**Swing-arm sprue picker, 650 mm**

**Who and why**
- Small moulding shops with presses of 50 to 200 tonnes, buying from our catalogue and fitting it themselves.
- It keeps hands out of the mould and sprues out of the parts.

**What it does**
- An air-driven swing arm reaches into the open mould, grips the sprue, pulls it free, lifts it, swings out and drops it.

**Targets**
- Arm stroke 650 mm; payload 2 kg.
- Jaws open at least 20 mm at the tips; the usual sprue is 6 mm thick.
- Jaw tips reach 400 mm below the platen's top face, and clear it by 150 mm when raised.
- Sprue line 300 to 450 mm ahead of the rear mounting holes, set by hand without tools; pull at least 100 mm.
- Swing 60 to 90 degrees, to either side; the sprue falls free.
- Dry cycle under 5 s.
- Height above the platen under 1.5 m; mass under 45 kg.
- For mould changes it turns aside 90 degrees without unbolting and brings the jaws back within 3 mm in the mould. In its working position a 100 N push on the arm's end must not turn it aside.

**Safety**
- A raised arm must not fall when air or power fails.
- The press must not close on the arm.
- No 1 mm wire can enter the mains enclosure from above.

**Interfaces**
- Fixed platen: tapped M10 holes in two lines 138 mm apart, rows 50 and 40 mm apart.
- Air 5 to 7 bar; 230 V, 25 W.
- Press signals: mould open, automatic, emergency stop, gate; permits for mould and ejector.

**Business**
- 400 a year, at a middle price: cost matters, but a stopped press costs the buyer more.
- We are a machine builder. Tooling money covers simple tools only, and one fitter builds each machine.

The designer's answer:

Axes: x across the press, y along the mould's opening (forward is toward the sprue), z up. Forces are at 6 bar unless stated.

## Design decisions

**1. One long arm stage.** The arm with gripper comes to about 5.1 kg, so 7.1 kg moves with the payload. A two-stage telescope would save about 325 mm of height, but needs a second rail and a belt. A single stage tops out at about 1,345 mm over the platen, inside 1.5 m, so it wins. A 25 mm cylinder lifts with 247 N (412 mm² × 0.6 MPa) against 70 N of weight.

**2. A rail on a hollow beam.** When the kick stops from 0.5 m/s in 16 mm, it brakes at 7.8 m/s². Wrist, gripper and payload (3.2 kg) then push the beam's end with 25 N, about 710 mm below the lower guide block. Two 12 mm guide rods would bend about 7 mm. A 44 × 30 mm aluminium beam bends about 0.5 mm, before counting the size 15 steel rail screwed to it. The rail is 880 mm long and runs in two blocks 105 mm apart.

**3. Stopping without throwing the sprue.** At 1.5 m/s a 16 mm shock absorber means 70 m/s², or 60 N per kilogram of sprue on the way up. A 60 mm air cushion needs 19 m/s², or 9 N per kilogram. One through-rod cushion cylinder serves both ends: a stop on the rail pushes its rod down, and the arm's bottom plate brings it back. The stop is clamped by two M6 screws and sets the depth.

**4. A kick frame that doesn't sag.** The carriage runs on two 20 mm hardened rods, 164 mm apart. At the foremost setting, carriage, arm and payload (10.6 kg, 104 N) stand 430 mm out from the root. The rods alone would sag 0.8 mm, and the slope would show as about 3 mm at the jaws. An aluminium profile outside each rod, joined at both ends, cuts the sag to about a sixth. A cross bar pinched on the rods by two hand levers carries the 20 mm kick cylinder, so the setting needs no tools. The end plate is notched to let that cylinder through. The cylinder extends to pull the sprue, which uses its stronger stroke: 188 N against 158 N.

**5. Either side from one swing cylinder.** With 2 kg, fully out at 90 degrees, the arm asks 5.1 kg × 0.43 m + 2 kg × 1.0 m, about 41 N m. A rack actuator for that would need a 63 mm piston on a 22 mm pitch radius, and separate stops for each side. A 40 × 125 mm cylinder on an 88.4 mm crank gives 754 N × 62 mm, about 47 N m, at the ends of its swing. Its stroke equals the chord of 90 degrees (2 × 88.4 × sin 45°). The crank has two arc slots centred on the cylinder's foot pivot. Moving the pin changes angle or side, while the retracted arm still hangs upright.

**6. Swing bearings.** About 21 kg hangs 0.36 m ahead of the column's axis, and the cylinder pushes 100 mm behind it. The rear bearing sees (206 N × 0.33 m + 754 N × 0.135 m) / 0.072 m = 2.4 kN. Two shielded 6008 bearings carry this several times over (static rating about 11 kN each) and keep dust out.

**7. A wrist, so that the sprue falls.** The jaws close from left and right on a sprue that points along the kick. Swung out to 90 degrees, one jaw would lie under it. A quarter turn of the wrist puts the jaws to either side of an upright sprue. A 16 mm rack piston gives 121 N × 9 mm = 1.1 N m.

**8. Jaws.** Air shuts them through links and a spring opens them, 23 mm at the tips. On a 6 mm sprue the net piston force of 92 N becomes about 2.3 N m per jaw, or 58 N at the tip.

**9. Turning aside.** This is done only at mould changes, so a greased steel disc on the iron pedestal replaces a rolling bearing. A lever clamps it, a pin locates it at 0 and 90 degrees, and a dowel in an arc stops overtravel that would wind up the lines.

**10. When air or power fails.** The five axis valves have closed centres, so each axis stands on trapped air. A spring-loaded pin reaches under the raised arm, 14 mm below its top. The air that draws the pin comes from the lifting room alone. The mould permit passes two relays, one of which only the arm-up or swung-out switch can pull in.

**11. Lines.** A conduit links valve box and carriage, and a cable carrier follows the arm. The kick's tubes hang in 215 mm loops where the full kick takes 165 mm. The mains box has its own tray and cover; its top gaps are 0.3 and 0.8 mm.

## Making, at 400 a year

- **Sand castings:** pedestal in iron, column and carriage in A356. They have at least 1 degree of draft and 2.5 mm of machining stock. The column is cored with 7 mm walls, and its core openings become bearing bores and cable ways. Aluminium keeps the upper mass down.
- **Extrusions in 6063:** beam and side profiles, with screw ports in the section. Their hollow dies cost far less than casting or moulding dies.
- **Milled 6061:** brackets, clamps, wrist and gripper bodies.
- **Turned C45:** shaft, pins, pinion and rack, with teeth cut afterwards.
- **Laser-cut and bent DC01:** boxes and brackets, painted.
- **Bought:** cylinders, rail, bushings, bearings, absorbers, valves, regulator, supply, switches, carrier.

## Assembly and service

1. Pedestal, dowel, disc with pivot bolt, clamp lever, column, pin.
2. Bearings, spacer, shaft, nut, crank, swing cylinder.
3. Control box, valve box and air unit on the column.
4. Root bracket, rods and profiles go on the shaft, then the return stop.
5. Wrist and gripper are built aside and join the arm. The arm enters the carriage's blocks before its stop and cap go on.
6. Carriage, cross bar, end plate; then lines and settings.

Plain-bored holders let each nose-mounted cylinder turn until its ports stand right; a nose nut locks it. Box covers come off with four screws each.

## Check against the brief

- **Stroke 650 mm:** met with the stop at the top of the rail; as delivered it is set to 581 mm.
- **Reach and clearance:** met, 450 mm below the platen with the stop at the top of the rail (381 mm as delivered), and 186 mm above it even when hanging on the lock pin.
- **Payload 2 kg:** missed with the plain jaws. At a friction of 0.2 they hold 2 × 0.2 × 58 = 23 N, and 1 kg braked at 19 m/s² across gravity already asks 21 N. The gripper needs a larger piston, to be worked out at 5 bar, with a margin for the cushion's peak, for the 2 × √(19² + 9.8² + 19 × 9.8) = 51 N that 2 kg ask at 60 degrees of swing; it adds weight at the arm's end. Swung fully out with 2 kg, the arm also falls just short at 5 bar: 628 N × 63 mm = 40 N m against 41. The swing cylinder must grow to 50 mm: 1,963 mm² × 0.5 MPa × 63 mm = 62 N m. Its place has to be worked out, since the present one clears the crank by only 3 mm and has 8 mm of length to spare.
- **Jaw opening:** met, 23 mm.
- **Sprue line and pull:** met, 265 to 512 mm and 120 mm.
- **Swing:** met, 50 to 90 degrees either side. Free fall is to be tested with real sprues.
- **Cycle under 5 s:** to be tested; estimate 4.4 s if the arm stays up to drop the sprue, but 5.6 s if it also reaches out. The brief asks only for the first: lift, swing out, drop.
- **Height:** met, 1,345 mm. **Mass:** estimated at 36 kg, to be weighed.
- **Turning aside:** met, 90 degrees. Pin play of 0.1 mm and pivot play of 0.05 mm, 64 mm apart, put the jaws up to 1.15 mm either way in the mould at the foremost setting (0.15 × 510 / 64 − 0.05), so they come back within 2.3 mm.
- **100 N push:** met. With the arm fully out at the foremost setting, 100 N × 1.13 m / 64 mm = 1.8 kN, or 29 MPa of shear in the pin, where C45 yields at about 0.58 × 340 = 197 MPa.
- **Falling arm:** met for a raised arm that hangs upright on its lock pin (70 N of weight and 294 N of air, 9.5 mm out, bend the 8 mm pin to 69 MPa; even mild steel yields at 235 MPa), missed for an arm stopped part-way in its stroke or swung out at any angle: there it rests on trapped air and can sink slowly. Pilot-operated check valves with a hand release must shut that air in at the ports of the main and swing cylinders. Whether they pass enough air for 1.5 m/s, and how far the arm still sinks past the piston seals, has to be tested. Missed also for a raised arm whose pin is drawn when power fails: the trapped lifting air keeps the pin back, and once 3.6 bar has leaked above the piston, (412 mm² × 0.6 MPa − 70 N) / 491 mm², the arm sinks past it. A 3/2 valve in the lock's tube, fed together with the dump valve, must vent the pin without current, so that it springs out under the arm.
- **Press interlock:** to be tested on a press, together with the six press signals, which run to the board in one 12-core lead.
- **1 mm wire:** met, the top's slots are 0.8 mm wide, and its side gaps come to 2 × 0.3 = 0.6 mm with the tray pushed to one side.
- **Air, mains, platen holes:** fit, with the 5 bar limit above. The foot's holes stand 2 × 69 = 138 mm apart, in rows 50 and 40 mm apart. Six coils at once and the board's 5 V side draw 6 × 1.5 + 1.25 = 10 W of the 25 W, before relays and switches.
- **Price:** not costed; it has to be worked out for 400 a year before release.

Open points: the cushion still lands the arm at an estimated 0.3 m/s, with 1.2 kN on a stop that grips with about 2.1 kN; landing force and grip must both be measured, and the stop clamped harder, with M6 screws of class 12.9, if it creeps.  The aluminium castings' feeding needs a trial pour.

## Too weak a grip, and an arm that can sink

The model that follows has none of the changes asked for under payload and falling arm. All of them hold up its release.

design.py (build123d, millimetres) builds the pieces and their assembly, and ends with product, the parts list, where each made piece names the folder of its shop programs. Its other words: bodies: what moves as one, the first standing still; joins: how the copies of a body hold; joints: a tree, each at 0 in the pose drawn; holds_by: the pair that keeps a setting, or hand, or load; stops: copies that meet at the end of a range; loops: pins that close a linkage; couples: gears, screws, belts and cables; followers: pushed along until they touch; springs: their two ends; cables: drawn only; order: each copy with the way it comes from, and how far; show: about six seconds of the product at work; stands: false if it is held, hung or bolted down; mounted: what a wall, door or bench holds; part_of: the larger machine; yearly: how many are made in a year; spec: the ratings, loads, sizes and flows of such a product; drives: what moves each axis; tools: tool points with their payload. Part 1 of 5:

FILE: design.py
"""Pneumatic swing-arm sprue picker, single stage, 650 mm stroke.

Pieces of the base and the column stand in x, y, z. All that swings is laid out in the head's frame, as if the arm
hung upright: u across, y along the swing axis (forward is -y), w up the arm, with the origin on the swing axis.
"""
import math
from functools import cache

from build123d import *


UP, DOWN, RIGHT, LEFT, BACK, FRONT = (0, 0, 1), (0, 0, -1), (1, 0, 0), (-1, 0, 0), (0, 1, 0), (0, -1, 0)
SIDES = (-1, 1)
STANDING, HANGING = (Align.CENTER, Align.CENTER, Align.MIN), (Align.CENTER, Align.CENTER, Align.MAX)


def end_of(steps, count=None):
    """Where the first so many (diameter, length) steps of a shaft end."""
    return sum(length for _, length in steps[:count])


# ---- Shop standards
PITCH = {2: 0.4, 3: 0.5, 4: 0.7, 5: 0.8, 6: 1, 8: 1.25, 10: 1.5, 12: 1.75, 20: 2.5}
CLEAR = {2: 2.4, 3: 3.4, 4: 4.5, 5: 5.5, 6: 6.6, 8: 9, 10: 11}
SINK = {2: 4.4, 4: 8, 5: 10, 6: 11, 10: 18}  # counterbores for ISO 4762 heads
CAP_HEAD = {2: (3.8, 1.5), 3: (5.5, 2.5), 4: (7, 3), 5: (8.5, 4), 6: (10, 5), 10: (16, 8)}  # across the head, key
BUTTON_HEAD = {3: (5.7, 2), 4: (7.6, 2.5), 5: (9.5, 3)}
FLAT_HEAD_D, FLAT_HEAD_KEY = 22.4, 6  # ISO 10642 M10
CLINCH_HOLE, STANDOFF_HOLE = 5.4, 4.2  # self-clinching M4 nut and M3 standoff
G18_D, G18_PITCH, G14_D, G14_PITCH = 9.73, 0.907, 13.16, 1.337  # G1/8 and G1/4 air ports
TUBE, WIDE_TUBE, SOCKET = 4, 8, 0.2  # air tubes, and their play in a push-in socket
NOSE_D, FINE, NOSE_L, NOSE_BORE, NOSE_NUT = 22, 1.5, 20, 22.2, (29, 6)  # M22 x 1.5 nose of 20 and 25 mm cylinders: turned to suit in a plain bore, and locked by its nut
JOINT_L, JOINT_STUD = 28, 12  # floating joints on the piston rods
KEY_W, KEY_H, KEY_SUNK, KEY_HUB = 8, 7, 4, 3.3  # DIN 6885 key for shafts of 22 to 30
LEAD = 0.5  # lead-in chamfers
EDGE_BREAK = 0.3  # cut edges that a hand meets are broken by the chamfer mill, or tumbled
TIGHT, PLAY = 0.02, 0.05  # on the diameter: press fits, sliding fits
DRAFT, STOCK, CAST_R = 1, 2.5, 2  # castings: degrees, machining stock, inside corners
COVER_T, BRACKET_T, CHEEK_T, BEND_R = 1.52, 1.9, 2.28, 2  # sheet gauges, inner bend radius

SWING, SWING_MAX, SWIVEL_MAX = 62, 90, 90
KICK_STROKE, ARM_STROKE, WRIST_TURN, GRIP_STROKE = 120, 650, 90, 12
CUSHION_STROKE, ABSORBER_STROKE, LOCK_STROKE, PIN_LIFT = 60, 16, 15, 14  # the cushion bottoms with the down stop 3.3 clear of the guide block
ARM_RISE = 14
LEVER_SWING = 32  # of the ratchet lever, to the wall of its bay

# ---- Pedestal and swivel
PLATEN_Z = 17  # top of the press's fixed platen: the bolts reach this far into it
FOOT_W, FOOT_FRONT, FOOT_REAR, FOOT_TOP, FOOT_R = 170, -106, 66, PLATEN_Z + 15, 14
FOOT_X, FOOT_YS, FOOT_SEAT, FOOT_SEAT_X = 69, (-88, -38, 2), PLATEN_Z + 13, 58  # platen bolts M10, in steps of 50 and 40
POST_W, POST_D, POST_R = 94, 90, 9
FLANGE_D, FLANGE_UNDER, SWIVEL_Z = 167, 130, 143
BAY_W, BAY_FRONT, BAY_FLOOR, BAY_ROOF = 76, -36, 37, 121  # opening for the clamp lever
DISC_T, SPIGOT_D, SPIGOT_H = 11, 70, 4
DISC_TOP, DISC_STEPS = SWIVEL_Z + DISC_T, [(FLANGE_D, DISC_T), (SPIGOT_D - PLAY, SPIGOT_H)]
FLANGE_SCREWS = [(s * 72 * math.cos(math.radians(a)), 72 * math.sin(math.radians(a))) for s in SIDES for a in (0, 30)]
PIVOT_D, PIVOT_KEY_L, PIVOT_KEY_Z = 25, 14, 133
PIVOT_STEPS = [(20, 28), (16, 5), (PIVOT_D - PLAY, 35), (44, 10)]  # M20, relief, shank, head
PIVOT_Z = DISC_TOP + SPIGOT_H - end_of(PIVOT_STEPS, 3)
PIN_D, PIN_AT, PIN_LUG_TOP, PIN_EYE, RING_R = 9, 64, 176, 4, 13
PIN_STEPS = [(PIN_D - 0.1, 43), (13, 8)]
SWIVEL_DOWEL, DOWEL_AT, DOWEL_SUNK, ARC_W, ARC_DEEP = (8, 16), 40, 10, 8.4, 6.5  # a dowel in an arc under the disc ends the swivel both ways

# ---- Column
AXIS_Z, COLUMN_W, COLUMN_D, COLUMN_WALL, COLUMN_R = 572, 106, 90, 7, 9
FLANGE_TOP, FLANGE_SEAT, FLANGE_SEAT_X = 167, 164, 53.5
HUB_D, HUB_Y, HUB_WALL = 86, 48, 22
PAD_X, PAD_H, PAD_Y, PAD_HALF = 57, 16, 26, 33
BOX_PADS, VALVE_PADS, FILTER_PAD = (267, 507), (420, 495), 245
WINDOW_D, BOX_WINDOW, VALVE_WINDOW = 36, 408, 352  # cable ways through the column

# ---- Swing shaft and drive
MAIN_BEARING, FOOT_BEARING, WRIST_BEARING, LOW_BEARING = (40, 68, 15), (10, 19, 5), (12, 24, 6), (12, 21, 5)  # 6008, 6800, 6901, 6801
MAIN_SEAT, FOOT_BORE, WRIST_SEAT, LOW_SEAT = (size[1] - TIGHT for size in (MAIN_BEARING, FOOT_BEARING, WRIST_BEARING, LOW_BEARING))  # N7
BEARING_YS, LIP_D = (-42, 30), 63  # front faces of the two 6008
MAIN_CLIP, FOOT_CLIP = (71, 2.5), (20, 1)  # DIN 472: groove diameter, ring thickness
STUB_D, COLLAR_D, SHAFT_Y = 30, 48, -77
SHAFT_STEPS = [(STUB_D - TIGHT, 25), (COLLAR_D, 10), (40.01, 15), (39.6, 57), (40.01, 13), (37.6, 3), (40, 14), (STUB_D - TIGHT, 12)]  # M40 x 1.5 after the relief
SHAFT_L = end_of(SHAFT_STEPS)
FRONT_KEY_L, REAR_KEY_L, TAB_W, TAB_L, TAB_DEEP = 22, 16, 6, 31, 2.5
SHAFT_THREAD, SPACER_BORE, SPACER_L = (10, 22), 40.2, BEARING_YS[1] - BEARING_YS[0] - MAIN_BEARING[2]
END_WASHER_D, END_WASHER_T, CRANK_Y, CRANK_T, CRANK_HUB = 44, 8, 60, 12.7, 30
CRANK, CRANK_LEAD, PIVOT_DROP, CYLINDER_Y, SWING_STROKE = 88.4, 35, 382, 100, 125  # the crank leads so that both ends of the swing get the same torque
CRANK_PIN_U, CRANK_PIN_W = (-CRANK * f(math.radians(CRANK_LEAD)) for f in (math.sin, math.cos))
SWING_SHUT = math.hypot(CRANK_PIN_U, PIVOT_DROP + CRANK_PIN_W)  # the slots are arcs of this radius about the cylinder's pivot
SLOT_FROM, SLOT_TO = math.degrees(math.asin(-CRANK_PIN_U / SWING_SHUT)), 22.2  # along that arc: 90 down to 50 of swing
SLOT_W, SLOT_RIM = 12.4, 15
CRANK_PIN_STEPS = [(12, 15), (9.5, 3), (12, 8), (24, 19.3), (12 - TIGHT, 15.5), (7.7, 2.5), (10, 13)]
FOOT_PIN_STEPS = [(12, 17), (9.4, 3), (25, 40), (12.6, 7), (10.01, 9.5), (6, 2.5), (8, 13)]
EYE_SPACER = (8.2, 12, 4)  # passes between the circlip's lugs, which leave 12.4
FLATS, FLATS_L = 21, 12  # spanner flats on both pins
EYE_W, EYE_FRONT, EYE_REAR, EYE_TOP = 30, -10, 8, 32
SWING_BODY, SWING_BARREL, SWING_CAP, SWING_NOSE, ROD_END_L = 200, 45, 48, 18, 50
SWING_PORTS, SWING_SWITCHES = [(14, 1), (SWING_BODY - 14, 1)], (40, SWING_BODY - 48)

# ---- Kick frame
ROD_D, ROD_U, ROD_SEAT, END_SEAT, ROD_THREAD = 20, 82, 20, 3, (10, 24)
ROOT_REAR, ROOT_T, ROOT_HUB = -52, 30, 34
ROOT_FRONT = ROOT_REAR - ROOT_T
WASHER_SEAT, WASHER_SUNK = END_WASHER_D + 1, 4  # so that the cable carrier passes at full kick
END_FRONT, END_T = -625, 12
END_REAR = END_FRONT + END_T
ROD_L = ROOT_FRONT - END_REAR + ROD_SEAT + END_SEAT
FRAME_H, SIDE_IN, SIDE_EDGE, SIDE_OUT, SIDE_WALL = 50, 108, 131, 138, 2
SIDE_L = ROOT_FRONT - END_REAR - 0.3
PORT_U, PORT_W, PROFILE_DOWEL = 115, 17, 6  # screw ports of the side profiles
NOTCH_U, NOTCH_FLOOR, NOTCH_KNEE, BRIDGE_U, BRIDGE_LOW = 46, -19, -5, 58, -43
BAR_FRONT, BAR_T, BAR_U, BAR_TOP, BAR_LOW = -366, 19, 105, 14, -30
BAR_WEB, BAR_RELIEF_U = 13, 56  # the bar is thinned from behind, so that a stock nose takes its nut and the nut a spanner
KICK_REACH = BAR_FRONT - END_REAR
LEVER_U, SLIT, BAR_HOLE_W = 98, 1.6, -20
BAR_SPOT_D, BAR_SPOT_DEEP, BAR_SPOT_PITCH, BAR_SPOT_W = 2.5, 2, 15, 10  # two small blind holes over each rod
KICK_W, KICK_BODY, KICK_PORT, ABSORBER_U, ABSORBER_W = -3, 196, 8, 29, 0
ABSORBER_D, ABSORBER_L, ABSORBER_CAP, ABSORBER_NUT = 14, 72, 11, (21, 7)  # M14 x 1.5; its cap seats on its body as the fixed stop
RETURN_T, ANVIL = 13, (70, -31)  # the return stop's absorber strikes the carriage here, beside the bushings' boss

# ---- Carriage
FACE_Y, WALL_FRONT, WALL_REAR, SEAT_Y = -306, -302, -294, -288
BUSH, BOSS_R, LOBE_R, LOBE_AT, LOBE_ANGLE = (20, 32, 42), 21.5, 6.5, 20.5, 55  # LM20UU
BOSS_REAR = FACE_Y + 2 * BUSH[2]
LOBES = [(s * (ROD_U - LOBE_AT * math.cos(math.radians(LOBE_ANGLE))), LOBE_AT * math.sin(math.radians(LOBE_ANGLE))) for s in SIDES]
ANVIL_PAD, ANVIL_Y = (ANVIL[0] - 10, ANVIL[0] + 10, -50, -12), SEAT_Y + STOCK  # left as cast
GATE_FLAT = 88  # the top edge is milled, where the gate was
WALL_HALF = [(60, 90), (65, 75), (94, 75), (94, 0), (86, -30), (86, -70), (34, -70), (26, -80)]
BLOCK_WS, BLOCK_PITCH, BLOCK_SINK = (60, -45), 26, 6.5  # HGH15CA
BLOCK_HOLES = [(i * BLOCK_PITCH / 2, w + j * BLOCK_PITCH / 2) for w in BLOCK_WS for i in SIDES for j in SIDES]
BLOCK_HALF, SEAL_T, SEAL_SINK, SEAL_SCREWS = 19.7, 11, 2, [(s * 12.5, 3) for s in SIDES]  # two M2 hold each end cap with its seal
CYLINDER_U, LINE_Y = 46, -270  # main cylinder on the left, cushion cylinder on the right
HOLDER_TOP, HOLDER_T, HOLDER_W, HOLDER_SCREW = -44, 13, 40, 14.5
HOLDER_HOLES = [(s * CYLINDER_U + k * HOLDER_SCREW, HOLDER_TOP - HOLDER_T / 2) for s in SIDES for k in SIDES]
HANGER_U, HANGER_WS, SPOT_Y = 75, (-47, -62), -300  # lock holder and sensor seat
EAR_US, EAR_W = (76, 87), 65
GAP_U, GAP_W, GAP_B = -44, 56, 18  # a notch in the wall, in front of the main cylinder's tube
CLIP_AT = [(-56, 31), (-18, 21), (34, 27)]
MAIN_BARREL, TIE_WS = 27, (92, 212, 336, 453, 571)
MAIN_CYLINDER = dict(body=715, barrel=MAIN_BARREL, cap=29, rod_d=10, ports=[(12, 1), (705, -1)])
KICK_CYLINDER = dict(body=KICK_BODY, barrel=22, cap=29, rod_d=8, ports=[(KICK_PORT, 1), (KICK_BODY - KICK_PORT, 1)])  # ISO 6432 nose, and the largest stock caps
CUSHION_TOP, CUSHION_TIP, CUSHION_WAY, EXTENSION_L = 82, 167, 16, 20
CUSHION_PORTS = (71, -30)
CUSHION_CYLINDER = dict(body=CUSHION_TOP - HOLDER_TOP, barrel=MAIN_BARREL, cap=29, rod_d=8, ports=[(w - HOLDER_TOP, -1) for w in CUSHION_PORTS], through=True)
COLLAR_STEPS, BUFFER_L = [(16, 12)], 10
LOCK_W, LOCK_T, LOCK_BODY, LOCK_SIDE, LOCK_PORT, LOCK_TIP = -135, 13, 54, 28, (12, -1), 52  # the bottom plate lies on the pin's tip
LOCK_Y, LOCK_BOSS_R, LOCK_SLOPE = LINE_Y - 15, 18, 20  # the pin stands in front of the cushion's buffer, which passes it by 4.5
TAP_W, TAP_REACH = 12, 20  # the lock's tube leaves a stacking banjo on the main cylinder's lift port
LOCK_PIN_L = HANGER_U + LOCK_T / 2 + LOCK_BODY + 4.5 - LOCK_TIP
SENSOR_U, SENSOR_Y, SENSOR_SHELF, SENSOR_L, SENSOR_GAP = -53, -246, -92, 30, 1.5  # the arm-up switch
CONDUIT_U, CONDUIT_W, CONDUIT_D, FITTING_D = -102, 82, 29, 25
CARRIER_Y, CARRIER_B, CARRIER_H = -219, 18, 21
CRANK_IN, CRANK_W, CRANK_OUT, CARRIER_TIP = 67, 127, 128, 305  # the cranked carrier bracket
CARRIER_FROM, CARRIER_TOP, CARRIER_BEND, CARRIER_END = 210, 680, 48, 8
HEAD_U, HEAD_W = 11, CARRIER_TOP - CARRIER_BEND - ARM_RISE - 2  # the moving end lies along the stroke behind the beam, 106 from the fixed one, and stays under the bend with the arm right up
CARRIER_U, CARRIER_FOOT_SCREWS = CRANK_OUT - CARRIER_H / 2, (CARRIER_FROM - 22, CARRIER_FROM - 8)
BRACKET_WAY = (CRANK_OUT - 19, CARRIER_Y + 1)

# ---- Arm
RAIL_TOP, RAIL, RAIL_FROM, RAIL_L, RAIL_PITCH, RAIL_SINK = -275, 15, -113, 880, 60, 5.3  # HGR15
RAIL_HEAD, RAIL_GROOVE, RAIL_WAIST = 4.5, 4.5, 11
RAIL_WS = [RAIL_FROM + 20 + RAIL_PITCH * k for k in range(15)]
BEAM_W, BEAM_D, BEAM_FROM, BEAM_L, BEAM_CAP_T = 44, 30, -118, 886, 4.76
BEAM_TOP, PLATE_UP = BEAM_FROM + BEAM_L, BEAM_FROM + ARM_RISE  # the raised plate meets the cushion's lower buffer, and stands before the switch
CUSHION_ROD_L, SENSOR_TOP = CUSHION_TIP - PLATE_UP - 2 * BUFFER_L - 12, PLATE_UP + SENSOR_GAP + SENSOR_L
BEAM_WALL, BEAM_FACE = 3, 6
BEAM_Y = RAIL_TOP + RAIL + BEAM_D / 2
BEAM_PORTS = [(i * 16, j * 9) for i in SIDES for j in SIDES]
WAY_D, BEAM_ENTRY, BEAM_EXIT = 12, (2, HEAD_W - 40), -85  # bushed tube holes
CARRIER_SCREWS = [(-5, HEAD_W - 5), (-5, HEAD_W - 15)]
BEAM_REAR = BEAM_Y + BEAM_D / 2
STOP_W, STOP_L, STOP_HALF, STOP_FRONT, STOP_REAR, STOP_SCREW_Y, STOP_SCREW_W = 680, 36, 13, -292, -266.5, -280, 12
STOP_SCREW = 6  # two at 11 N m grip the greased rail with 2.1 kN
STOP_UP = BEAM_TOP - STOP_W - STOP_L / 2  # to the beam's cap; 2 short of it, wholly on the rail, the stop gives the full stroke
FINGER_T, FINGER_U, FINGER_R = 10, 54, 3
FURROW_AT, FURROW_W, FURROW_DEEP = 4.5, 2, 1  # grooves along the stop's front
JAW_STEPS = [(0.5, STOP_FRONT + 3, STOP_REAR), (RAIL_WAIST / 2 + 0.2, RAIL_TOP - 0.2, STOP_REAR), (RAIL / 2, RAIL_TOP - 0.2, RAIL_TOP + RAIL_HEAD + 0.2)]  # depth, front, rear
PLATE_T, PLATE_LEFT, PLATE_RIGHT, PLATE_FRONT, PLATE_REAR, PLATE_KNEE = 13, -62, 58, -284, -228, LINE_Y + 14
PLATE_EAR, RAMP_REAR = LOCK_Y - 11, LOCK_Y + 7  # the plate's right corner reaches forward over the lock pin
RAMP_ANGLE = 30  # the rising plate pushes the lock pin back over its whole overlap
RAMP_H = (PLATE_RIGHT - LOCK_TIP) / math.tan(math.radians(RAMP_ANGLE))

# ---- Wrist
WRIST_TOP = BEAM_FROM - PLATE_T
WRIST_L, WRIST_H, WRIST_FRONT, WRIST_REAR, WRIST_COVER_T = 64, 45, -16, 26, 4.76
WRIST_SCREW_U, WRIST_SINK, WRIST_LIP, WRIST_LIP_D = 24, 5.5, 3, 18  # the screws go up through the body
WRIST_DOWELS, WRIST_DOWEL_SUNK = [(s * 15, -10) for s in SIDES], 7
TOOL_Y, BORE, SEAL_D, SEAL_DEEP = -263, 16, 20, 1.2  # bore and face seals
MODULE, TEETH, RACK_PITCH_AT, BACKLASH = 1, 18, 4, 0.08
RACK_Y = MODULE * TEETH / 2 + RACK_PITCH_AT
RACK_TRAVEL = math.radians(WRIST_TURN) * MODULE * TEETH / 2
RACK_L, RACK_FLAT, RACK_TOOTHED, RACK_GAPS, RING_AT, GROOVE_D, GROOVE_W = 49.8, 38.6, 22.6, 7, 22, 13.5, 2
PISTON_D, RACK_LAND = BORE - 0.08, RACK_L / 2 - RING_AT - GROOVE_W / 2
RACK_STEPS = [(PISTON_D, RACK_LAND), (GROOVE_D, GROOVE_W), (PISTON_D, 2 * RING_AT - GROOVE_W), (GROOVE_D, GROOVE_W), (PISTON_D, RACK_LAND)]
COVER_HOLES = [(y, w) for y in (WRIST_FRONT + 5, WRIST_REAR - 5) for w in (-17.5, 17.5)]
TOOL_STUB, TOOL_FLAT, TOOL_FLAT_L = 12, 5, 17
PINION_STEPS = [(TOOL_STUB - TIGHT, 20), (12.01, 5), (14, 8.5), (MODULE * (TEETH + 2), 12), (15, 10.5), (12.01, 6), (11.5, 1.3), (12, 2)]
LOW_BEARING_W, WRIST_BEARING_W = WRIST_TOP - WRIST_H + WRIST_LIP, WRIST_TOP - WRIST_BEARING[2]
PINION_W = WRIST_TOP - end_of(PINION_STEPS, 6)
RACK_PUSH = WRIST_L / 2 + RACK_TRAVEL / 2 + GROOVE_W / 2 - RING_AT  # bares the far groove for its ring, while the near ring stays 1 short of the pinion's bore

# ---- Gripper
GRIP_W, GRIP_D, GRIP_TOP, GRIP_L = 38, 24, -207, 70
CAP_H, CAP_STEP, CAP_LEDGE, CAP_FACE, CLAMP_U, CLAMP_H, CLAMP_T = 29, 13, 5, -2.5, 13.5, 15, 10
CAP_SCREWS = [(s * 14, -7) for s in SIDES]
GRIP_BORE_L, GRIP_ROD, GRIP_PORT, GRIP_SWITCH = 64, 8, 9, 45
GRIP_FLUTE_W, GRIP_FLUTE_DEEP = 14, 0.6
TONGUE_T, TONGUE_L, FORK_W, FORK_DEEP, CHEEK_U, CHEEK_W = 12.2, 16, 22, 13, 15, -288
JAW_PIVOT, JAW_TAIL, JAW_TIP, JAW_T, JAW_R, JAW_END = (7.3, -329.5), (18, -303), -369, 12, 7, 5.5
DOWEL, LINK_L, LINK_R, LINK_T, LINK_GAP, TANG_T, TANG_L, SPACER_W = 4, 19, 4, 1.9, 0.1, 3.8, 9, -317
LINK_PIN_L = 11.8  # needle rollers, which are never longer than this and run free between the side plates
TAIL_FRONT, TAIL_REAR = TANG_T / 2 + LINK_GAP + LINK_T, TANG_T / 2  # each jaw has a link on both sides of its tail, and the two pairs interleave on the piston's pin
TOGGLE_W = JAW_TAIL[1] + math.sqrt(LINK_L**2 - JAW_TAIL[0] ** 2)
PISTON_STEPS = [(GRIP_ROD - PLAY, 59), (PISTON_D, 3), (GROOVE_D, GROOVE_W), (PISTON_D, 6)]
PISTON_W, MAGNET, VENT_D = TOGGLE_W - LINK_R, (8, 15, 5), 2.5  # a ring magnet under the piston's head
SPRING_WIRE, SPRING_D, SPRING_COILS, SPRING_FREE = 1.2, 13, 9, 50  # 20 N open, 37 N shut
MAGNET_W = PISTON_W + PISTON_STEPS[0][1] - MAGNET[2]
SPRING_L = MAGNET_W - (GRIP_TOP - GRIP_BORE_L)
SPIGOT_L, POST_L = 4, GRIP_TOP - PISTON_W - end_of(PISTON_STEPS) - GRIP_STROKE  # the open piston rests on the cap's post
FLUTE_D, FLUTE_DEEP, FLUTE_PITCH, FLUTES = 4, 1, 4.5, 4  # on the jaws' faces
SWITCH_SLOT, SWITCH_B, SWITCH_H, SWITCH_FOOT, SWITCH_REACH = 10, 8, 6, 4, 22  # it slides, to tell a sprue from shut jaws
SWITCH_U, SWITCH_TOP = GRIP_W / 2 - 2, GRIP_PORT + 7  # in its groove the reed lies 20 from the magnet's axis, level with it on a sprue, in 8 mT

# ---- Control box and valve box
BOX_B, BOX_OUT, BOX_LOW, BOX_TOP, BOX_LIP, COVER_SCREW_Y = 86, 108, 239, 534, 18, 22
TRAY_B = BOX_B - 2 * COVER_T - 2 * BEND_R - 1
SEAM, RELIEF, LIP_B = 0.3, 0.8, 60  # no gap of the mains box's top is as wide as 1 (IP4X)
VALVE_OUT, VALVE_LOW, VALVE_KNEE, VALVE_CUT, VALVE_CONDUIT = -165, 330, 380, -118, -132
BOARD_L, BOARD_B, BOARD_T, BOARD_Z, STANDOFF_L = 120, 72, 1.6, 335, 8
BOARD_HOLES = [(i * (BOARD_L / 2 - 5), j * (BOARD_B / 2 - 5)) for i in SIDES for j in SIDES]
PLUGS = {  # on the board
    "supply": (53, 21), "dump": (53, 11), "valves": (53, -10.5), "press": (-2, 31), "pendant": (-54, 4),
    "swung in": (20, -31), "swung out": (11, -31), "arm up": (0.5, -31), "sprue": (-10, -31),
}
SUPPLY_Y, SUPPLY_Z, SUPPLY_PITCH, GROMMET_HOLE = -12, 460, 55, 22
TERMINALS_Y, TERMINALS_Z, TERMINALS_PITCH, EARTH_AT, COVER_EARTH_AT = 27, 455, 36, (-26, 411), (-26, 385)
SWITCH_AT, SOCKET_X, SOCKET_Y, SOCKET_PITCH, JACK_H = (-15, 495), 70, -14.5, 33.3, 4.8
SOCKET_SHELL, SOCKET_CUT = (7.9, 24.7), (11.4, 28.8)  # D-sub shell size A and its cut-out, IEC 60807
MANIFOLD_Z, MANIFOLD_L, MANIFOLD_H, VALVE_PITCH = 457, 120, 21, 19
VALVE_ZS = [MANIFOLD_Z + VALVE_PITCH * k for k in range(-2, 3)]  # swing, arm, kick, gripper, wrist
BRANCHES = [(4.5, 19), (-4.5, 19), (0, -19)]  # on the arm valve: the lift line to the cushion's upper room, the lift and the down line to the shuttle valve
MULTIPOLE_AT = (-7 - MANIFOLD_L / 2, -10)  # the coils' one socket
SHUTTLE_X, SHUTTLE_Z, SHUTTLE_T, SHUTTLE_PITCH, SHUTTLE_REACH = -144, 472, 12, 26, 18  # on the valve box's rear wall
SHUTTLE_PORTS = [(-1, -5), (-1, 5), (1, 0)]  # end and offset: two inlets and the outlet
BOWL_DROP, BOWL_D, BOWL_THREAD = 42, 22, 6  # the filter's bowl screws in
GLAND_AT, FEED_AT, LINES_AT = (-104, -26), (-78, 25), (-104, 25)
GLAND_HOLE, SIGNAL_X = 16.3, -95  # the press's signal lead has its own gland in the rear wall
FILTER_X, FILTER_Z, LEAD_D = -90, 281, 7
DUMP_Y, DUMP_L, DUMP_TOP, DUMP_OUT = 20, 36, 16, (9, 9)  # the dump valve behind the regulator

HEAD = Pos(0, 0, AXIS_Z) * Rot(0, SWING, 0)


# ======== Places and features

def at(x, y, z, way=UP, across=None):
    """A place whose z axis points along way."""
    return Plane(origin=(x, y, z), z_dir=way, x_dir=across or (BACK if way[0] else RIGHT)).location


def front_plane(y):
    """Sketches on it are in (x, z), and extrude forward."""
    return Plane.XZ.offset(-y)


def half_section(points):
    with BuildSketch(Plane.XZ) as section:
        Polygon(*points, align=None)
    return section.sketch


def shaft_outline(steps, lead=LEAD):
    """(radius, z) along a stepped shaft from z = 0, with a lead-in on each corner that stands proud."""
    points, z = [], 0
    sizes = [0, *(d for d, _ in steps), 0]
    for k, (d, length) in enumerate(steps):
        start, end = (lead if d - other > 2 * lead + 0.3 and length > 3 else 0 for other in (sizes[k], sizes[k + 2]))
        points += [(d / 2 - start, z), (d / 2, z + start)] if start else [(d / 2, z)]
        z += length
        points += [(d / 2, z - end), (d / 2 - end, z)] if end else [(d / 2, z)]
    return points


def shaft_section(steps, bore=0, lead=LEAD):
    outline = shaft_outline(steps, lead)
    return half_section([(bore / 2, 0), *outline, (bore / 2, outline[-1][1])])


def cut_round(places, points):
    """Cuts a hole of the outline (radius, depth) at each place."""
    with BuildPart() as cutter:
        revolve(half_section([(0, 0), *((r, -depth) for r, depth in points if r), (0, -points[-1][1])]), Axis.Z)
    with Locations(*places):
        add(cutter.part, mode=Mode.SUBTRACT)


def point_of(d):
    return d / 2 / math.tan(math.radians(59))


def holes(places, d, depth):
    cut_round(places, [(d / 2, 0), (d / 2, depth)])


def seats(places, d, depth):
    """A fitting bore with its lead-in."""
    cut_round(places, [(d / 2 + LEAD, 0), (d / 2, LEAD), (d / 2, depth)])


def tapped(places, d, depth, pitch=None):
    """A blind thread, drilled three pitches deeper."""
    pitch = pitch or PITCH[d]
    core, deep = round(d - pitch, 1), depth + 3 * pitch
    cut_round(places, [(d / 2, 0), (d / 2, depth), (core / 2, depth), (core / 2, deep), (0, deep + point_of(core))])


def counterbored(places, d, sink, depth):
    cut_round(places, [(SINK[d] / 2, 0), (SINK[d] / 2, sink), (CLEAR[d] / 2, sink), (CLEAR[d] / 2, depth)])


def countersunk(places, depth):
    """For ISO 10642 M10."""
    cut_round(places, [(FLAT_HEAD_D / 2, 0), (CLEAR[10] / 2, (FLAT_HEAD_D - CLEAR[10]) / 2), (CLEAR[10] / 2, depth)])


def block(x0, x1, y0, y1, z0, z1, mode=Mode.ADD):
    with Locations(((x0 + x1) / 2, (y0 + y1) / 2, (z0 + z1) / 2)):
        Box(abs(x1 - x0), abs(y1 - y0), abs(z1 - z0), mode=mode)


def rod(place, d, length, mode=Mode.ADD):
    with Locations(place):
        Cylinder(d / 2, length, align=STANDING, mode=mode)


def patch(plane, x0, x1, y0, y1, r=0):
    """A rectangle between these edges, with corners of r."""
    with BuildSketch(plane) as sketch:
        with Locations(((x0 + x1) / 2, (y0 + y1) / 2)):
            RectangleRounded(abs(x1 - x0), abs(y1 - y0), r) if r else Rectangle(abs(x1 - x0), abs(y1 - y0))
    return sketch.sketch


def disc(plane, x, y, d):
    with BuildSketch(plane) as sketch:
        with Locations((x, y)):
            Circle(d / 2)
    return sketch.sketch


def rounded(plane, points, r):
    """A polygon with all corners rounded."""
    with BuildSketch(plane) as sketch:
        Polygon(*points, align=None)
        fillet(sketch.vertices(), r)
    return sketch.sketch


def bent_strip(plane, middle, t):
    """The edge view of sheet that is bent along a middle line."""
    with BuildSketch(plane) as sketch:
        with BuildLine():
            FilletPolyline(*middle, radius=BEND_R + t / 2)
        trace(line_width=t)
    return sketch.sketch


def inside_corners(casting):
    """The edges along which two faces meet in a hollow."""
    normals = {}
    for face in casting.faces():
        for edge in face.edges():
            normals.setdefault(edge, []).append(face.normal_at(edge @ 0.5))
    return [edge for edge, (a, *b) in normals.items() if b and a.dot(b[0]) < 0.5 and casting.is_inside(edge @ 0.5 + (a - b[0]) * 0.1)]


def hex_socket(top, key, depth):
    with BuildSketch(Plane.XY.offset(top)) as sketch:
        RegularPolygon(key / 2, 6, major_radius=False)
    extrude(sketch.sketch, -depth, mode=Mode.SUBTRACT)


def hexagon(plane, across):
    with BuildSketch(plane) as sketch:
        RegularPolygon(across / 2, 6, major_radius=False)
    return sketch.sketch


def key_outline(plane, length, width=KEY_W, square_end=False):
    """Along the plane's x, about its origin."""
    with BuildSketch(plane) as sketch:
        SlotOverall(length, width)
        if square_end:
            with Locations((length / 4, 0)):
                Rectangle(length / 2, width)
    return sketch.sketch


# ======== Pedestal and swivel

def cove_outline(z, out):
    """So far out from the post, and crowned at the parting for draft."""
    x, y = POST_W / 2 + out, POST_D / 2 + out
    with BuildSketch(Plane.XY.offset(z)) as sketch:
        Polygon((x, 1.5 - y), (x, y - 1.5), (0, y + 0.5), (-x, y - 1.5), (-x, 1.5 - y), (0, -y - 0.5), align=None)
        fillet(sketch.vertices().filter_by(lambda v: abs(v.X) > 1), POST_R + out)
    return sketch.sketch


@cache
def pedestal_casting():
    """Parted at x = 0, with stock under the foot and on the flange."""
    with BuildPart() as post:
        extrude(patch(Plane.YZ, -POST_D / 2, POST_D / 2, PLATEN_Z + 2, SWIVEL_Z - 2), POST_W / 2, both=True, taper=DRAFT)
        fillet([e for e in post.edges().filter_by(Axis.Z) if abs(e.center().X) > 1], POST_R)
    with BuildPart() as foot:
        extrude(patch(Plane.YZ, FOOT_FRONT, FOOT_REAR, PLATEN_Z - STOCK - 1, FOOT_TOP + 1), FOOT_W / 2, both=True, taper=DRAFT)
        fillet([e for e in foot.edges().filter_by(Axis.Z) if abs(e.center().X) > 1], FOOT_R)
    with BuildPart() as part:
        extrude(patch(Plane.YZ, -FLANGE_D, FLANGE_D, FLANGE_UNDER - 1, SWIVEL_Z + STOCK + 1), FLANGE_D, both=True, taper=DRAFT)
        rod(at(0, 0, 0), FLANGE_D, 2 * SWIVEL_Z, Mode.INTERSECT)
        add([post.part, foot.part])
        for low, high, way in ((FOOT_TOP - 3, FOOT_TOP + 6, 1), (FLANGE_UNDER + 3, FLANGE_UNDER - 6, -1)):  # coves round the post
            loft([cove_outline(z, out) for z, out in ((low, 9), ((low + high) / 2, 2.5), (high + 3 * way, -2))])
    return part.part


def pedestal_bay(reach):
    """The cored opening, out to y = reach."""
    with BuildPart() as part:
        block(-BAY_W / 2, BAY_W / 2, BAY_FRONT, reach, BAY_FLOOR, BAY_ROOF)
        fillet([e for e in part.edges() if e.center().Y < reach - 1], 5)
    return part.part


def make_pedestal():
    with BuildPart() as part:
        add(pedestal_casting())
        add(pedestal_bay(FLANGE_D), mode=Mode.SUBTRACT)
        block(-FOOT_W, FOOT_W, -FOOT_W, FOOT_W, PLATEN_Z, SWIVEL_Z, Mode.INTERSECT)
        holes([at(s * FOOT_X, y, PLATEN_Z, DOWN) for s in SIDES for y in FOOT_YS], CLEAR[10], FOOT_SEAT - PLATEN_Z)
        for s in SIDES:  # seats for the bolt heads
            block(s * FOOT_SEAT_X, s * FOOT_W, FOOT_FRONT - 1, FOOT_REAR + 1, FOOT_SEAT, FOOT_TOP + 10, Mode.SUBTRACT)
        seats([at(0, 0, SWIVEL_Z)], PIVOT_D, SWIVEL_Z - BAY_ROOF)
        block(0, PIVOT_D / 2 + KEY_HUB, -KEY_W / 2, KEY_W / 2, BAY_ROOF, SWIVEL_Z, Mode.SUBTRACT)
        seats([at(0, -PIN_AT, SWIVEL_Z), at(PIN_AT, 0, SWIVEL_Z)], PIN_D, 2 * DISC_T)  # working and parked position
        seats([at(0, DOWEL_AT, SWIVEL_Z)], SWIVEL_DOWEL[0] - TIGHT, DOWEL_SUNK)
    return part.part


def make_swivel_disc():
    with BuildPart() as part:
        revolve(shaft_section(DISC_STEPS), Axis.Z)
        seats([at(0, 0, DISC_T + SPIGOT_H)], PIVOT_D, DISC_T + SPIGOT_H)
        holes([at(x, y, DISC_T) for x, y in FLANGE_SCREWS], 10, DISC_T)
        seats([at(0, -PIN_AT, DISC_T)], PIN_D, DISC_T)
        with BuildSketch():
            with BuildLine() as arc:
                CenterArc((0, 0), DOWEL_AT, 90, -SWIVEL_MAX)
            SlotArc(arc.line.edge(), ARC_W)
        extrude(amount=ARC_DEEP, mode=Mode.SUBTRACT)
    return part.part


def make_pivot_bolt():
    with BuildPart() as part:
        revolve(shaft_section(PIVOT_STEPS, lead=1), Axis.Z)
        extrude(key_outline(Plane((PIVOT_D / 2 - KEY_SUNK, 0, PIVOT_KEY_Z - PIVOT_Z), UP, RIGHT), PIVOT_KEY_L), KEY_H, mode=Mode.SUBTRACT)
    return part.part


def make_locating_pin():
    with BuildPart() as part:
        revolve(shaft_section(PIN_STEPS, lead=1), Axis.Z)
        holes([at(PIN_D, 0, PIN_STEPS[0][1] + PIN_EYE, RIGHT)], PIN_EYE, 2 * PIN_D)
    return part.part


def make_pull_ring():
    with BuildPart() as part:
        Torus(RING_R, 0.8, rotation=(90, 0, 0))
    return part.part


def make_ratchet_lever():
    with BuildPart() as part:
        revolve(shaft_section([(42, 24)], lead=2), Axis.Z)
        rod(at(0, 0, 12, BACK), 16, 110)
        rod(at(0, 100, 12, BACK), 22, 110)
        holes([at(0, 0, 24)], 20, 24)
    return part.part


# ======== Column

def column_outline(inset, low):
    with BuildSketch(Plane.XZ) as sketch:
        with Locations((0, low)):
            Rectangle(COLUMN_W - 2 * inset, AXIS_Z - low, align=(Align.CENTER, Align.MIN))
        with Locations((0, AXIS_Z)):
            Circle(COLUMN_W / 2 - inset)
    return sketch.sketch


@cache
def column_casting():
    """Parted at y = 0, with stock under the flange and on hubs and pads."""
    with BuildPart() as shaft:
        extrude(column_outline(0, DISC_TOP + 2), COLUMN_D / 2, both=True, taper=DRAFT)
        fillet([e for e in shaft.edges() if abs(e.center().Y) > COLUMN_D / 2 - 0.1 and e.center().Z > FLANGE_TOP], COLUMN_R)
    with BuildPart() as part:
        extrude(patch(Plane.XZ, -FLANGE_D, FLANGE_D, DISC_TOP - STOCK - 1, FLANGE_TOP + 0.5), FLANGE_D, both=True, taper=DRAFT)
        rod(at(0, 0, 0), FLANGE_D, AXIS_Z, Mode.INTERSECT)
        add(shaft.part)
        extrude(patch(front_plane(4 - COLUMN_D / 2), -12, 12, DISC_TOP + 3, PIN_LUG_TOP + STOCK, 4), PIN_AT - COLUMN_D / 2 + 14, taper=DRAFT)  # lug for the locating pin
        extrude(disc(Plane.XZ, 0, AXIS_Z, HUB_D), HUB_Y + STOCK, both=True, taper=DRAFT)
        extrude(disc(Plane.XZ, 0, AXIS_Z - PIVOT_DROP, 36), -HUB_Y - STOCK, taper=DRAFT)  # boss for the cylinder's pin
        for side, zs in ((1, BOX_PADS), (-1, (*VALVE_PADS, FILTER_PAD))):
            for z in zs:
                extrude(patch(Plane.XZ, side * (COLUMN_W / 2 - COLUMN_WALL), side * (PAD_X + STOCK), z - PAD_H / 2, z + PAD_H / 2, 3), PAD_HALF, both=True, taper=DRAFT)
        fillet(inside_corners(part.part), CAST_R)
    return part.part


def inner_boss(d, height, cove=3.5, sunk=0.5):
    """Stands on a wall at z = 0, with a cove round its foot."""
    r, rise = d / 2, cove - sunk
    with BuildPart() as part:
        with BuildSketch(Plane.XZ):
            Polygon((0, -sunk), (r + rise, -sunk), (r + rise, rise), (r, rise), (r, height), (0, height), align=None)
            with Locations((r + cove, rise)):
                Circle(cove, mode=Mode.SUBTRACT)
        revolve(axis=Axis.Z)
    return part.part


@cache
def column_core(prints=0):
    """The hollow with its openings, which run on by the length of the core prints."""
    half = COLUMN_D / 2 - COLUMN_WALL
    with BuildPart() as part:
        extrude(column_outline(COLUMN_WALL, FLANGE_TOP + 2), half, both=True)
        fillet(part.edges(), 5)
        with Locations(*[at(0, s * half, AXIS_Z, (0, -s, 0)) for s in SIDES]):
            add(inner_boss(HUB_D - 2, half - HUB_Y + HUB_WALL), mode=Mode.SUBTRACT)
        with Locations(at(0, half, AXIS_Z - PIVOT_DROP, FRONT)):
            add(inner_boss(26, 25), mode=Mode.SUBTRACT)
        reach = HUB_Y + STOCK + prints
        rod(at(0, reach, AXIS_Z, FRONT), LIP_D - 2 * STOCK, 2 * reach)
        rod(at(0, 0, FLANGE_TOP + 4, DOWN), SPIGOT_D - 2 * STOCK, FLANGE_TOP - DISC_TOP + 8 + prints)
        rod(at(0, 0, BOX_WINDOW, RIGHT), WINDOW_D, COLUMN_W / 2 + 1 + prints)
        rod(at(0, 0, VALVE_WINDOW, LEFT), WINDOW_D, COLUMN_W / 2 + 1 + prints)
    return part.part


def make_column():
    with BuildPart() as part:
        add(column_casting())
        add(column_core(), mode=Mode.SUBTRACT)
        block(-FLANGE_D, FLANGE_D, -FLANGE_D, FLANGE_D, 0, DISC_TOP, Mode.SUBTRACT)
        for s, over in zip(SIDES, (PIN_LUG_TOP, FLANGE_TOP)):
            block(-HUB_D, HUB_D, s * HUB_Y, s * FLANGE_D, over + 3, 2 * AXIS_Z, Mode.SUBTRACT)
            block(s * PAD_X, s * FLANGE_D, -FLANGE_D, FLANGE_D, FLANGE_TOP + 5, AXIS_Z, Mode.SUBTRACT)
            block(s * FLANGE_SEAT_X, s * FLANGE_D, -FLANGE_D, FLANGE_D, FLANGE_SEAT, FLANGE_TOP + 5, Mode.SUBTRACT)  # seats for the screw heads
        block(-PIN_AT, PIN_AT, -FLANGE_D, -HUB_Y, PIN_LUG_TOP, PIN_LUG_TOP + 5, Mode.SUBTRACT)
        front = at(0, -HUB_Y, AXIS_Z, FRONT)
        seats([front], MAIN_SEAT, HUB_Y + BEARING_YS[1] + MAIN_BEARING[2])
        holes([front], LIP_D, 2 * HUB_Y)
        rod(at(0, BEARING_YS[0], AXIS_Z, FRONT), MAIN_CLIP[0], MAIN_CLIP[1] + 0.15, Mode.SUBTRACT)
        seats([at(0, 0, DISC_TOP, DOWN)], SPIGOT_D, FLANGE_TOP - DISC_TOP + 2)
        holes([at(x, y, DISC_TOP, DOWN) for x, y in FLANGE_SCREWS], CLEAR[10], FLANGE_SEAT - DISC_TOP)
        holes([at(0, -PIN_AT, DISC_TOP, DOWN)], PIN_D, PIN_LUG_TOP - DISC_TOP)
        tapped([at(0, HUB_Y, AXIS_Z - PIVOT_DROP, BACK)], 12, 23)
        for side, zs in ((1, BOX_PADS), (-1, (*VALVE_PADS, FILTER_PAD))):
            holes([at(side * PAD_X, k * PAD_Y, z, (side, 0, 0)) for z in zs for k in SIDES], 5, 2 * COLUMN_WALL)
    return part.part


# ======== Swing shaft and drive

def make_swing_shaft():
    """Along z from its front end; the keyways face +x."""
    floor = STUB_D / 2 - KEY_SUNK
    with BuildPart() as part:
        revolve(shaft_section(SHAFT_STEPS), Axis.Z)
        tapped([at(0, 0, 0, DOWN), at(0, 0, SHAFT_L)], *SHAFT_THREAD)
        extrude(key_outline(Plane((floor, 0, FRONT_KEY_L / 2), DOWN, RIGHT), FRONT_KEY_L, square_end=True), KEY_H, mode=Mode.SUBTRACT)
        extrude(key_outline(Plane((floor, 0, SHAFT_L - REAR_KEY_L / 2), UP, RIGHT), REAR_KEY_L, square_end=True), 2 * KEY_H, mode=Mode.SUBTRACT)
        extrude(key_outline(Plane((MAIN_BEARING[0] / 2 - TAB_DEEP, 0, SHAFT_L - TAB_L / 2), UP, RIGHT), TAB_L, TAB_W, True), KEY_H, mode=Mode.SUBTRACT)  # for the MB8 washer's tab
    return part.part


def make_bearing_spacer():
    with BuildPart() as part:
        revolve(shaft_section([(COLLAR_D, SPACER_L)], bore=SPACER_BORE), Axis.Z)
    return part.part


def make_end_washer():
    with BuildPart() as part:
        revolve(shaft_section([(END_WASHER_D, END_WASHER_T)]), Axis.Z)
        countersunk([at(0, 0, END_WASHER_T)], END_WASHER_T)
    return part.part


def slot_point(angle, out=0):
    a = math.radians(angle)
    return (SWING_SHUT + out) * math.sin(a), (SWING_SHUT + out) * math.cos(a) - PIVOT_DROP


def make_angle_bracket():
    """The crank: the pin's place in a slot sets how far, and to which side, the arm swings."""
    with BuildPart() as part:
        with BuildSketch(Plane.XZ) as outline:
            SlotArc(Edge.make_three_point_arc(slot_point(-SLOT_TO), slot_point(0), slot_point(SLOT_TO)), 2 * SLOT_RIM + SLOT_W)
            Circle(CRANK_HUB)
            shoulder, foot = CRANK_HUB * Vector(1, 0).rotate(Axis.Z, 25), slot_point(SLOT_FROM + 3)
            Polygon((-shoulder.X, shoulder.Y), (-foot[0], foot[1]), slot_point(0), foot, (shoulder.X, shoulder.Y), align=None)
            fillet(outline.vertices().filter_by(lambda v: CRANK_HUB + 10 < abs(v.X) < foot[0]), 15)
            for s in SIDES:
                SlotArc(Edge.make_three_point_arc(*(slot_point(s * a) for a in (SLOT_FROM, (SLOT_FROM + SLOT_TO) / 2, SLOT_TO))), SLOT_W, mode=Mode.SUBTRACT)
        extrude(amount=-CRANK_T)
        seats([at(0, 0, 0, FRONT)], STUB_D, CRANK_T)
        block(-KEY_W / 2, KEY_W / 2, 0, CRANK_T, -STUB_D / 2 - KEY_HUB, 0, Mode.SUBTRACT)
    return part.part


def stud_with_flats(steps):
    """A stud whose thickest step has two spanner flats."""
    end = end_of(steps, steps.index(max(steps)) + 1)
    with BuildPart() as part:
        revolve(shaft_section(steps), Axis.Z)
        for s in SIDES:
            block(s * FLATS / 2, s * FLATS, -FLATS, FLATS, end - FLATS_L, end, Mode.SUBTRACT)
    return part.part


def make_crank_pin():
    return stud_with_flats(CRANK_PIN_STEPS)


def make_cylinder_pin():
    return stud_with_flats(FOOT_PIN_STEPS)


def make_cylinder_eye():
    _, outer, width = FOOT_BEARING
    with BuildPart() as part:
        with BuildSketch(front_plane(EYE_REAR)):
            Circle(EYE_W / 2)
            Rectangle(EYE_W, EYE_TOP, align=(Align.CENTER, Align.MIN))
        extrude(amount=EYE_REAR - EYE_FRONT)
        seats([at(0, EYE_REAR, 0, BACK)], FOOT_BORE, EYE_REAR + width)
        holes([at(0, EYE_REAR, 0, BACK)], outer - 2, EYE_REAR - EYE_FRONT)
        rod(at(0, width, 0, BACK), FOOT_CLIP[0], FOOT_CLIP[1] + 0.1, Mode.SUBTRACT)
        tapped([at(0, 0, EYE_TOP)], 10, 14)
    return part.part


def make_swing_cylinder():
    with BuildPart() as part:
        revolve(shaft_section([(SWING_CAP, 28), (SWING_BARREL, SWING_BODY - 56), (SWING_CAP, 28), (30, SWING_NOSE)], lead=1), Axis.Z)
        rod(at(0, 0, 0, DOWN), 10, 12)
        holes([at(0, 0, SWING_BODY + SWING_NOSE)], 16.1, SWING_BODY)
        air_ports(SWING_CAP, SWING_PORTS)
    return part.part


def make_swing_rod():
    """Hangs from the rod end's nut."""
    with BuildPart() as part:
        rod(at(0, 0, 0, DOWN), 16, SWING_SHUT - ROD_END_L - EYE_TOP - 26)
        rod(at(0, 0, 0), 12, 22)
    return part.part


def make_rod_end():
    with BuildPart() as part:
        rod(at(0, 6, 0, FRONT), 32, 12)
        rod(at(0, 0, -14, DOWN), 18, ROD_END_L - 14)
        Sphere(11.05, mode=Mode.SUBTRACT)
        holes([at(0, 0, -ROD_END_L, DOWN)], 12, 22)
    return part.part


def make_rod_end_ball():
    with BuildPart() as part:
        Sphere(11)
        Box(30, 30, 16, mode=Mode.INTERSECT)
        Cylinder(6, 16, mode=Mode.SUBTRACT)
    return part.part

def make_shaft_nut():
    with BuildPart() as part:
        revolve(shaft_section([(58, 9)], bore=40, lead=1), Axis.Z)
        with PolarLocations(29, 4):
            Box(5, 6, 30, mode=Mode.SUBTRACT)
    return part.part


def make_tab_washer():
    with BuildPart() as part:
        revolve(shaft_section([(50, 1.25)], bore=40.1), Axis.Z)
        block(20 - TAB_DEEP + 0.2, 21, 0.1 - TAB_W / 2, TAB_W / 2 - 0.1, 0, 1.25)
    return part.part


# ======== Kick frame

def frame_outline(plane, inner):
    """From u = inner out to the barrelled edge that root bracket, side profiles and end plate share."""
    h = FRAME_H / 2
    with BuildSketch(plane) as sketch:
        with BuildLine():
            Polyline((SIDE_EDGE, h), (inner, h), (inner, -h), (SIDE_EDGE, -h))
            ThreePointArc((SIDE_EDGE, -h), (SIDE_OUT, 0), (SIDE_EDGE, h))
        make_face()
        fillet(sketch.vertices().filter_by(lambda v: v.X > SIDE_EDGE - 1), 3)
    return sketch.sketch


def make_root_bracket():
    with BuildPart() as part:
        with BuildSketch(Plane.XZ) as outline:
            add(frame_outline(Plane.XY, 0))
            mirror(about=Plane.YZ)
            Circle(ROOT_HUB)
            fillet(outline.vertices().filter_by(lambda v: 5 < abs(v.X) < ROOT_HUB - 1), 12)
        extrude(amount=ROOT_T)
        seats([at(0, 0, 0, BACK)], STUB_D, ROOT_T)
        holes([at(0, -ROOT_T, 0, FRONT)], WASHER_SEAT, WASHER_SUNK)
        block(-KEY_W / 2, KEY_W / 2, -ROOT_T, 0, -STUB_D / 2 - KEY_HUB, 0, Mode.SUBTRACT)
        seats([at(s * ROD_U, -ROOT_T, 0, FRONT) for s in SIDES], ROD_D, ROD_SEAT)
        countersunk([at(s * ROD_U, 0, 0, BACK) for s in SIDES], ROOT_T - ROD_SEAT)
        counterbored([at(s * PORT_U, 0, k * PORT_W, BACK) for s in SIDES for k in SIDES], 6, 7, ROOT_T)
        holes([at(0, -ROOT_T / 2, ROOT_HUB)], 8, ROOT_HUB)  # for the eyebolt
        block(-12, 12, -ROOT_T, 0, ROOT_HUB - 1.5, ROOT_HUB, Mode.SUBTRACT)
    return part.part


def make_kick_rod():
    with BuildPart() as part:
        revolve(shaft_section([(ROD_D - TIGHT, ROD_L)]), Axis.Z)
        tapped([at(0, 0, 0, DOWN), at(0, 0, ROD_L)], *ROD_THREAD)
    return part.part


def side_section():
    with BuildSketch() as sketch:
        add(frame_outline(Plane.XY, SIDE_IN))
        with BuildSketch(mode=Mode.SUBTRACT):
            offset(frame_outline(Plane.XY, SIDE_IN), -SIDE_WALL)
            with Locations(*[(PORT_U - 2, k * (PORT_W + 3)) for k in SIDES]):
                RectangleRounded(14, 16, 4, mode=Mode.SUBTRACT)
        with Locations(*[(PORT_U, k * PORT_W) for k in SIDES]):
            Circle(2.5, mode=Mode.SUBTRACT)
    return sketch.sketch


def make_side_profile():
    """Along z from its rear end: threads there, dowel holes in front."""
    with BuildPart() as part:
        extrude(side_section(), SIDE_L)
        holes([at(PORT_U, k * PORT_W, 0, DOWN) for k in SIDES], 6, 16)
        holes([at(PORT_U, k * PORT_W, SIDE_L) for k in SIDES], PROFILE_DOWEL + 0.1, 12)
    return part.part


def make_end_plate():
    h = FRAME_H / 2
    with BuildPart() as part:
        with BuildSketch(Plane.XZ) as outline:
            add(frame_outline(Plane.XY, 0))
            mirror(about=Plane.YZ)
            with BuildLine():
                ThreePointArc((-BRIDGE_U, 4 - h), (0, BRIDGE_LOW), (BRIDGE_U, 4 - h))
                Line((-BRIDGE_U, 4 - h), (BRIDGE_U, 4 - h))
            make_face()
            with BuildLine():
                ThreePointArc((-NOTCH_U, NOTCH_KNEE), (0, NOTCH_FLOOR), (NOTCH_U, NOTCH_KNEE))
                Polyline((NOTCH_U, NOTCH_KNEE), (NOTCH_U, FRAME_H), (-NOTCH_U, FRAME_H), (-NOTCH_U, NOTCH_KNEE))
            make_face(mode=Mode.SUBTRACT)
            fillet(outline.vertices().filter_by(lambda v: abs(abs(v.X) - NOTCH_U) < 0.01), 7)
            fillet(outline.vertices().filter_by(lambda v: abs(v.Y + h) < 0.01 and 5 < abs(v.X) < BRIDGE_U), 30)
        extrude(amount=END_T)
        seats([at(s * ROD_U, 0, 0, BACK) for s in SIDES], ROD_D, END_SEAT)
        countersunk([at(s * ROD_U, -END_T, 0, FRONT) for s in SIDES], END_T)
        seats([at(s * PORT_U, 0, k * PORT_W, BACK) for s in SIDES for k in SIDES], PROFILE_DOWEL - TIGHT, 8)  # dowels
    return part.part


def pinch(side, thick, top, low):
    """Rod bore, slit and lever thread of a pinch clamp, whose front face is y = 0."""
    seats([at(side * ROD_U, 0, 0, FRONT)], ROD_D, thick)
    block(side * ROD_U, side * SIDE_IN, 0, thick, -SLIT / 2, SLIT / 2, Mode.SUBTRACT)
    cut_round([at(side * LEVER_U, thick / 2, top)], [(CLEAR[6] / 2, 0), (CLEAR[6] / 2, top), (3, top), (3, top - low)])


def make_cross_bar():
    with BuildPart() as part:
        extrude(rounded(Plane.XZ, [(-BAR_U, BAR_TOP), (-BAR_U, BAR_LOW), (BAR_U, BAR_LOW), (BAR_U, BAR_TOP)], 1.5), BAR_T, dir=BACK)
        for s in SIDES:
            pinch(s, BAR_T, BAR_TOP, BAR_LOW)
        block(-BAR_RELIEF_U, BAR_RELIEF_U, BAR_WEB, BAR_T, BAR_LOW, BAR_TOP, Mode.SUBTRACT)
        seats([at(0, 0, KICK_W, FRONT)], NOSE_BORE, BAR_WEB)
        holes([at(s * LEVER_U, 0, BAR_HOLE_W, FRONT) for s in SIDES], 5, BAR_T)
        holes([at(ABSORBER_U, 0, ABSORBER_W, FRONT)], ABSORBER_D, BAR_WEB)
        spots = [at(s * ROD_U + k * BAR_SPOT_PITCH / 2, 0, BAR_SPOT_W, FRONT) for s in SIDES for k in SIDES]
        cut_round(spots, [(BAR_SPOT_D / 2, 0), (BAR_SPOT_D / 2, BAR_SPOT_DEEP), (0, BAR_SPOT_DEEP + point_of(BAR_SPOT_D))])
    return part.part


def make_return_stop():
    """A pinch clamp with a lug for the return absorber."""
    with BuildPart() as part:
        with BuildSketch(Plane.XZ) as outline:
            SlotCenterPoint((Vector(ANVIL) + Vector(ROD_U, 0)) / 2, ANVIL, 2 * BAR_TOP)
            with Locations((ROD_U, 0)):
                Rectangle(BAR_U - ROD_U, 2 * BAR_TOP, align=(Align.MIN, Align.CENTER))
            fillet(outline.vertices().filter_by(lambda v: abs(v.Y + BAR_TOP) < 0.01 and v.X < BAR_U - 1), 7)
        extrude(amount=-RETURN_T)
        pinch(1, RETURN_T, BAR_TOP, -BAR_TOP - 1)
        holes([at(ANVIL[0], 0, ANVIL[1], FRONT)], ABSORBER_D, RETURN_T)
    return part.part


def make_clamp_lever(reach=52):
    """Handle along x; it bears on z = 0."""
    with BuildPart() as part:
        revolve(shaft_section([(17, 19)], lead=2), Axis.Z)
        with BuildSketch(Plane.XZ):
            Polygon((0, 4), (reach, 22), (reach - 2, 29), (0, 17), align=None)
        extrude(amount=5, both=True)
        fillet(part.edges().filter_by(lambda e: e.center().X > reach - 3).filter_by(Axis.Y), 3)
    return part.part


def make_lever_stud():
    with BuildPart() as part:
        rod(at(0, 0, 0), 13, 12)
        rod(at(0, 0, 0, DOWN), 6, 25)
    return part.part


def make_eyebolt():
    with BuildPart() as part:
        rod(at(0, 0, 0), 20, 6)
        rod(at(0, 0, 0, DOWN), 8, 13)
        with Locations((0, 0, 19)):
            Torus(14, 4, rotation=(90, 0, 0))
    return part.part


# ======== Cylinders, absorber and their fittings

def air_ports(cap, ports):
    """ports: (z, side), on the side +y or -y."""
    holes([at(0, side * cap / 2, z, (0, side, 0)) for z, side in ports], G18_D, 6.5)


def make_round_cylinder(body, barrel, cap, rod_d, ports, through=False):
    """The mounting face is z = 0, the M22 x 1.5 nose points down."""
    with BuildPart() as part:
        revolve(shaft_section([(cap, 24), (barrel, body - 48), (cap, 24)], lead=1), Axis.Z)
        rod(at(0, 0, 0, DOWN), NOSE_D, NOSE_L)
        holes([at(0, 0, -NOSE_L, DOWN)], rod_d + 0.1, NOSE_L + body - (0 if through else 6))
        air_ports(cap, ports)
    return part.part


def make_lock_cylinder():
    """A square barrel with switch grooves; it stands as the round ones do."""
    with BuildPart() as part:
        with BuildSketch():
            RectangleRounded(LOCK_SIDE, LOCK_SIDE, 2)
            with GridLocations(17, LOCK_SIDE, 2, 2):
                Rectangle(3, 5, mode=Mode.SUBTRACT)
        extrude(amount=LOCK_BODY)
        rod(at(0, 0, 0, DOWN), NOSE_D, NOSE_L)
        holes([at(0, 0, LOCK_BODY)], 8.1, LOCK_BODY + NOSE_L)
        air_ports(LOCK_SIDE, [LOCK_PORT])
    return part.part


def make_piston_rod(d, length):
    with BuildPart() as part:
        revolve(shaft_section([(d, length)]), Axis.Z)
    return part.part


def make_floating_joint(d, body, across):
    with BuildPart() as part:
        rod(at(0, 0, 0), body, 15)
        extrude(hexagon(Plane.XY.offset(15), across), JOINT_L - 15)
        rod(at(0, 0, 0, DOWN), d, JOINT_STUD)
        holes([at(0, 0, JOINT_L)], d, JOINT_L / 2)
    return part.part


def make_absorber():
    with BuildPart() as part:
        revolve(shaft_section([(ABSORBER_D, ABSORBER_L)], lead=1), Axis.Z)
        holes([at(0, 0, 0, DOWN)], 4.1, 40)
    return part.part


def make_absorber_plunger():
    with BuildPart() as part:
        revolve(shaft_section([(12, ABSORBER_CAP), (4, 38)], lead=1), Axis.Z)
    return part.part


def make_buffer_collar():
    with BuildPart() as part:
        revolve(shaft_section(COLLAR_STEPS, bore=8, lead=1), Axis.Z)
    return part.part


def make_buffer():
    with BuildPart() as part:
        rod(at(0, 0, 0), 17, BUFFER_L)
        fillet(part.edges().sort_by(Axis.Z)[-1], 5)
        rod(at(0, 0, 0, DOWN), 8, 5)
    return part.part


def make_lock_pin():
    with BuildPart() as part:
        revolve(shaft_section([(8, LOCK_PIN_L)], lead=1), Axis.Z)
    return part.part


def make_lock_knob():
    with BuildPart() as part:
        revolve(shaft_section([(12, 6), (22, 9)], lead=1), Axis.Z)
        holes([at(0, 0, 0, DOWN)], 8, 4.5)
    return part.part


def make_flow_control():
    """Its G1/8 stub goes down from z = 0."""
    with BuildPart() as part:
        rod(at(0, 0, 0, DOWN), G18_D, 5)
        extrude(hexagon(Plane.XY, 12), 4)
        rod(at(0, 0, 4), 9, 19)
        rod(at(0, 0, 23), 12, 6)
        holes([at(0, 0, -5, DOWN)], 4, 19)
        holes([at(4.5, 0, 12, RIGHT)], 3.5, 4.5)
    return part.part
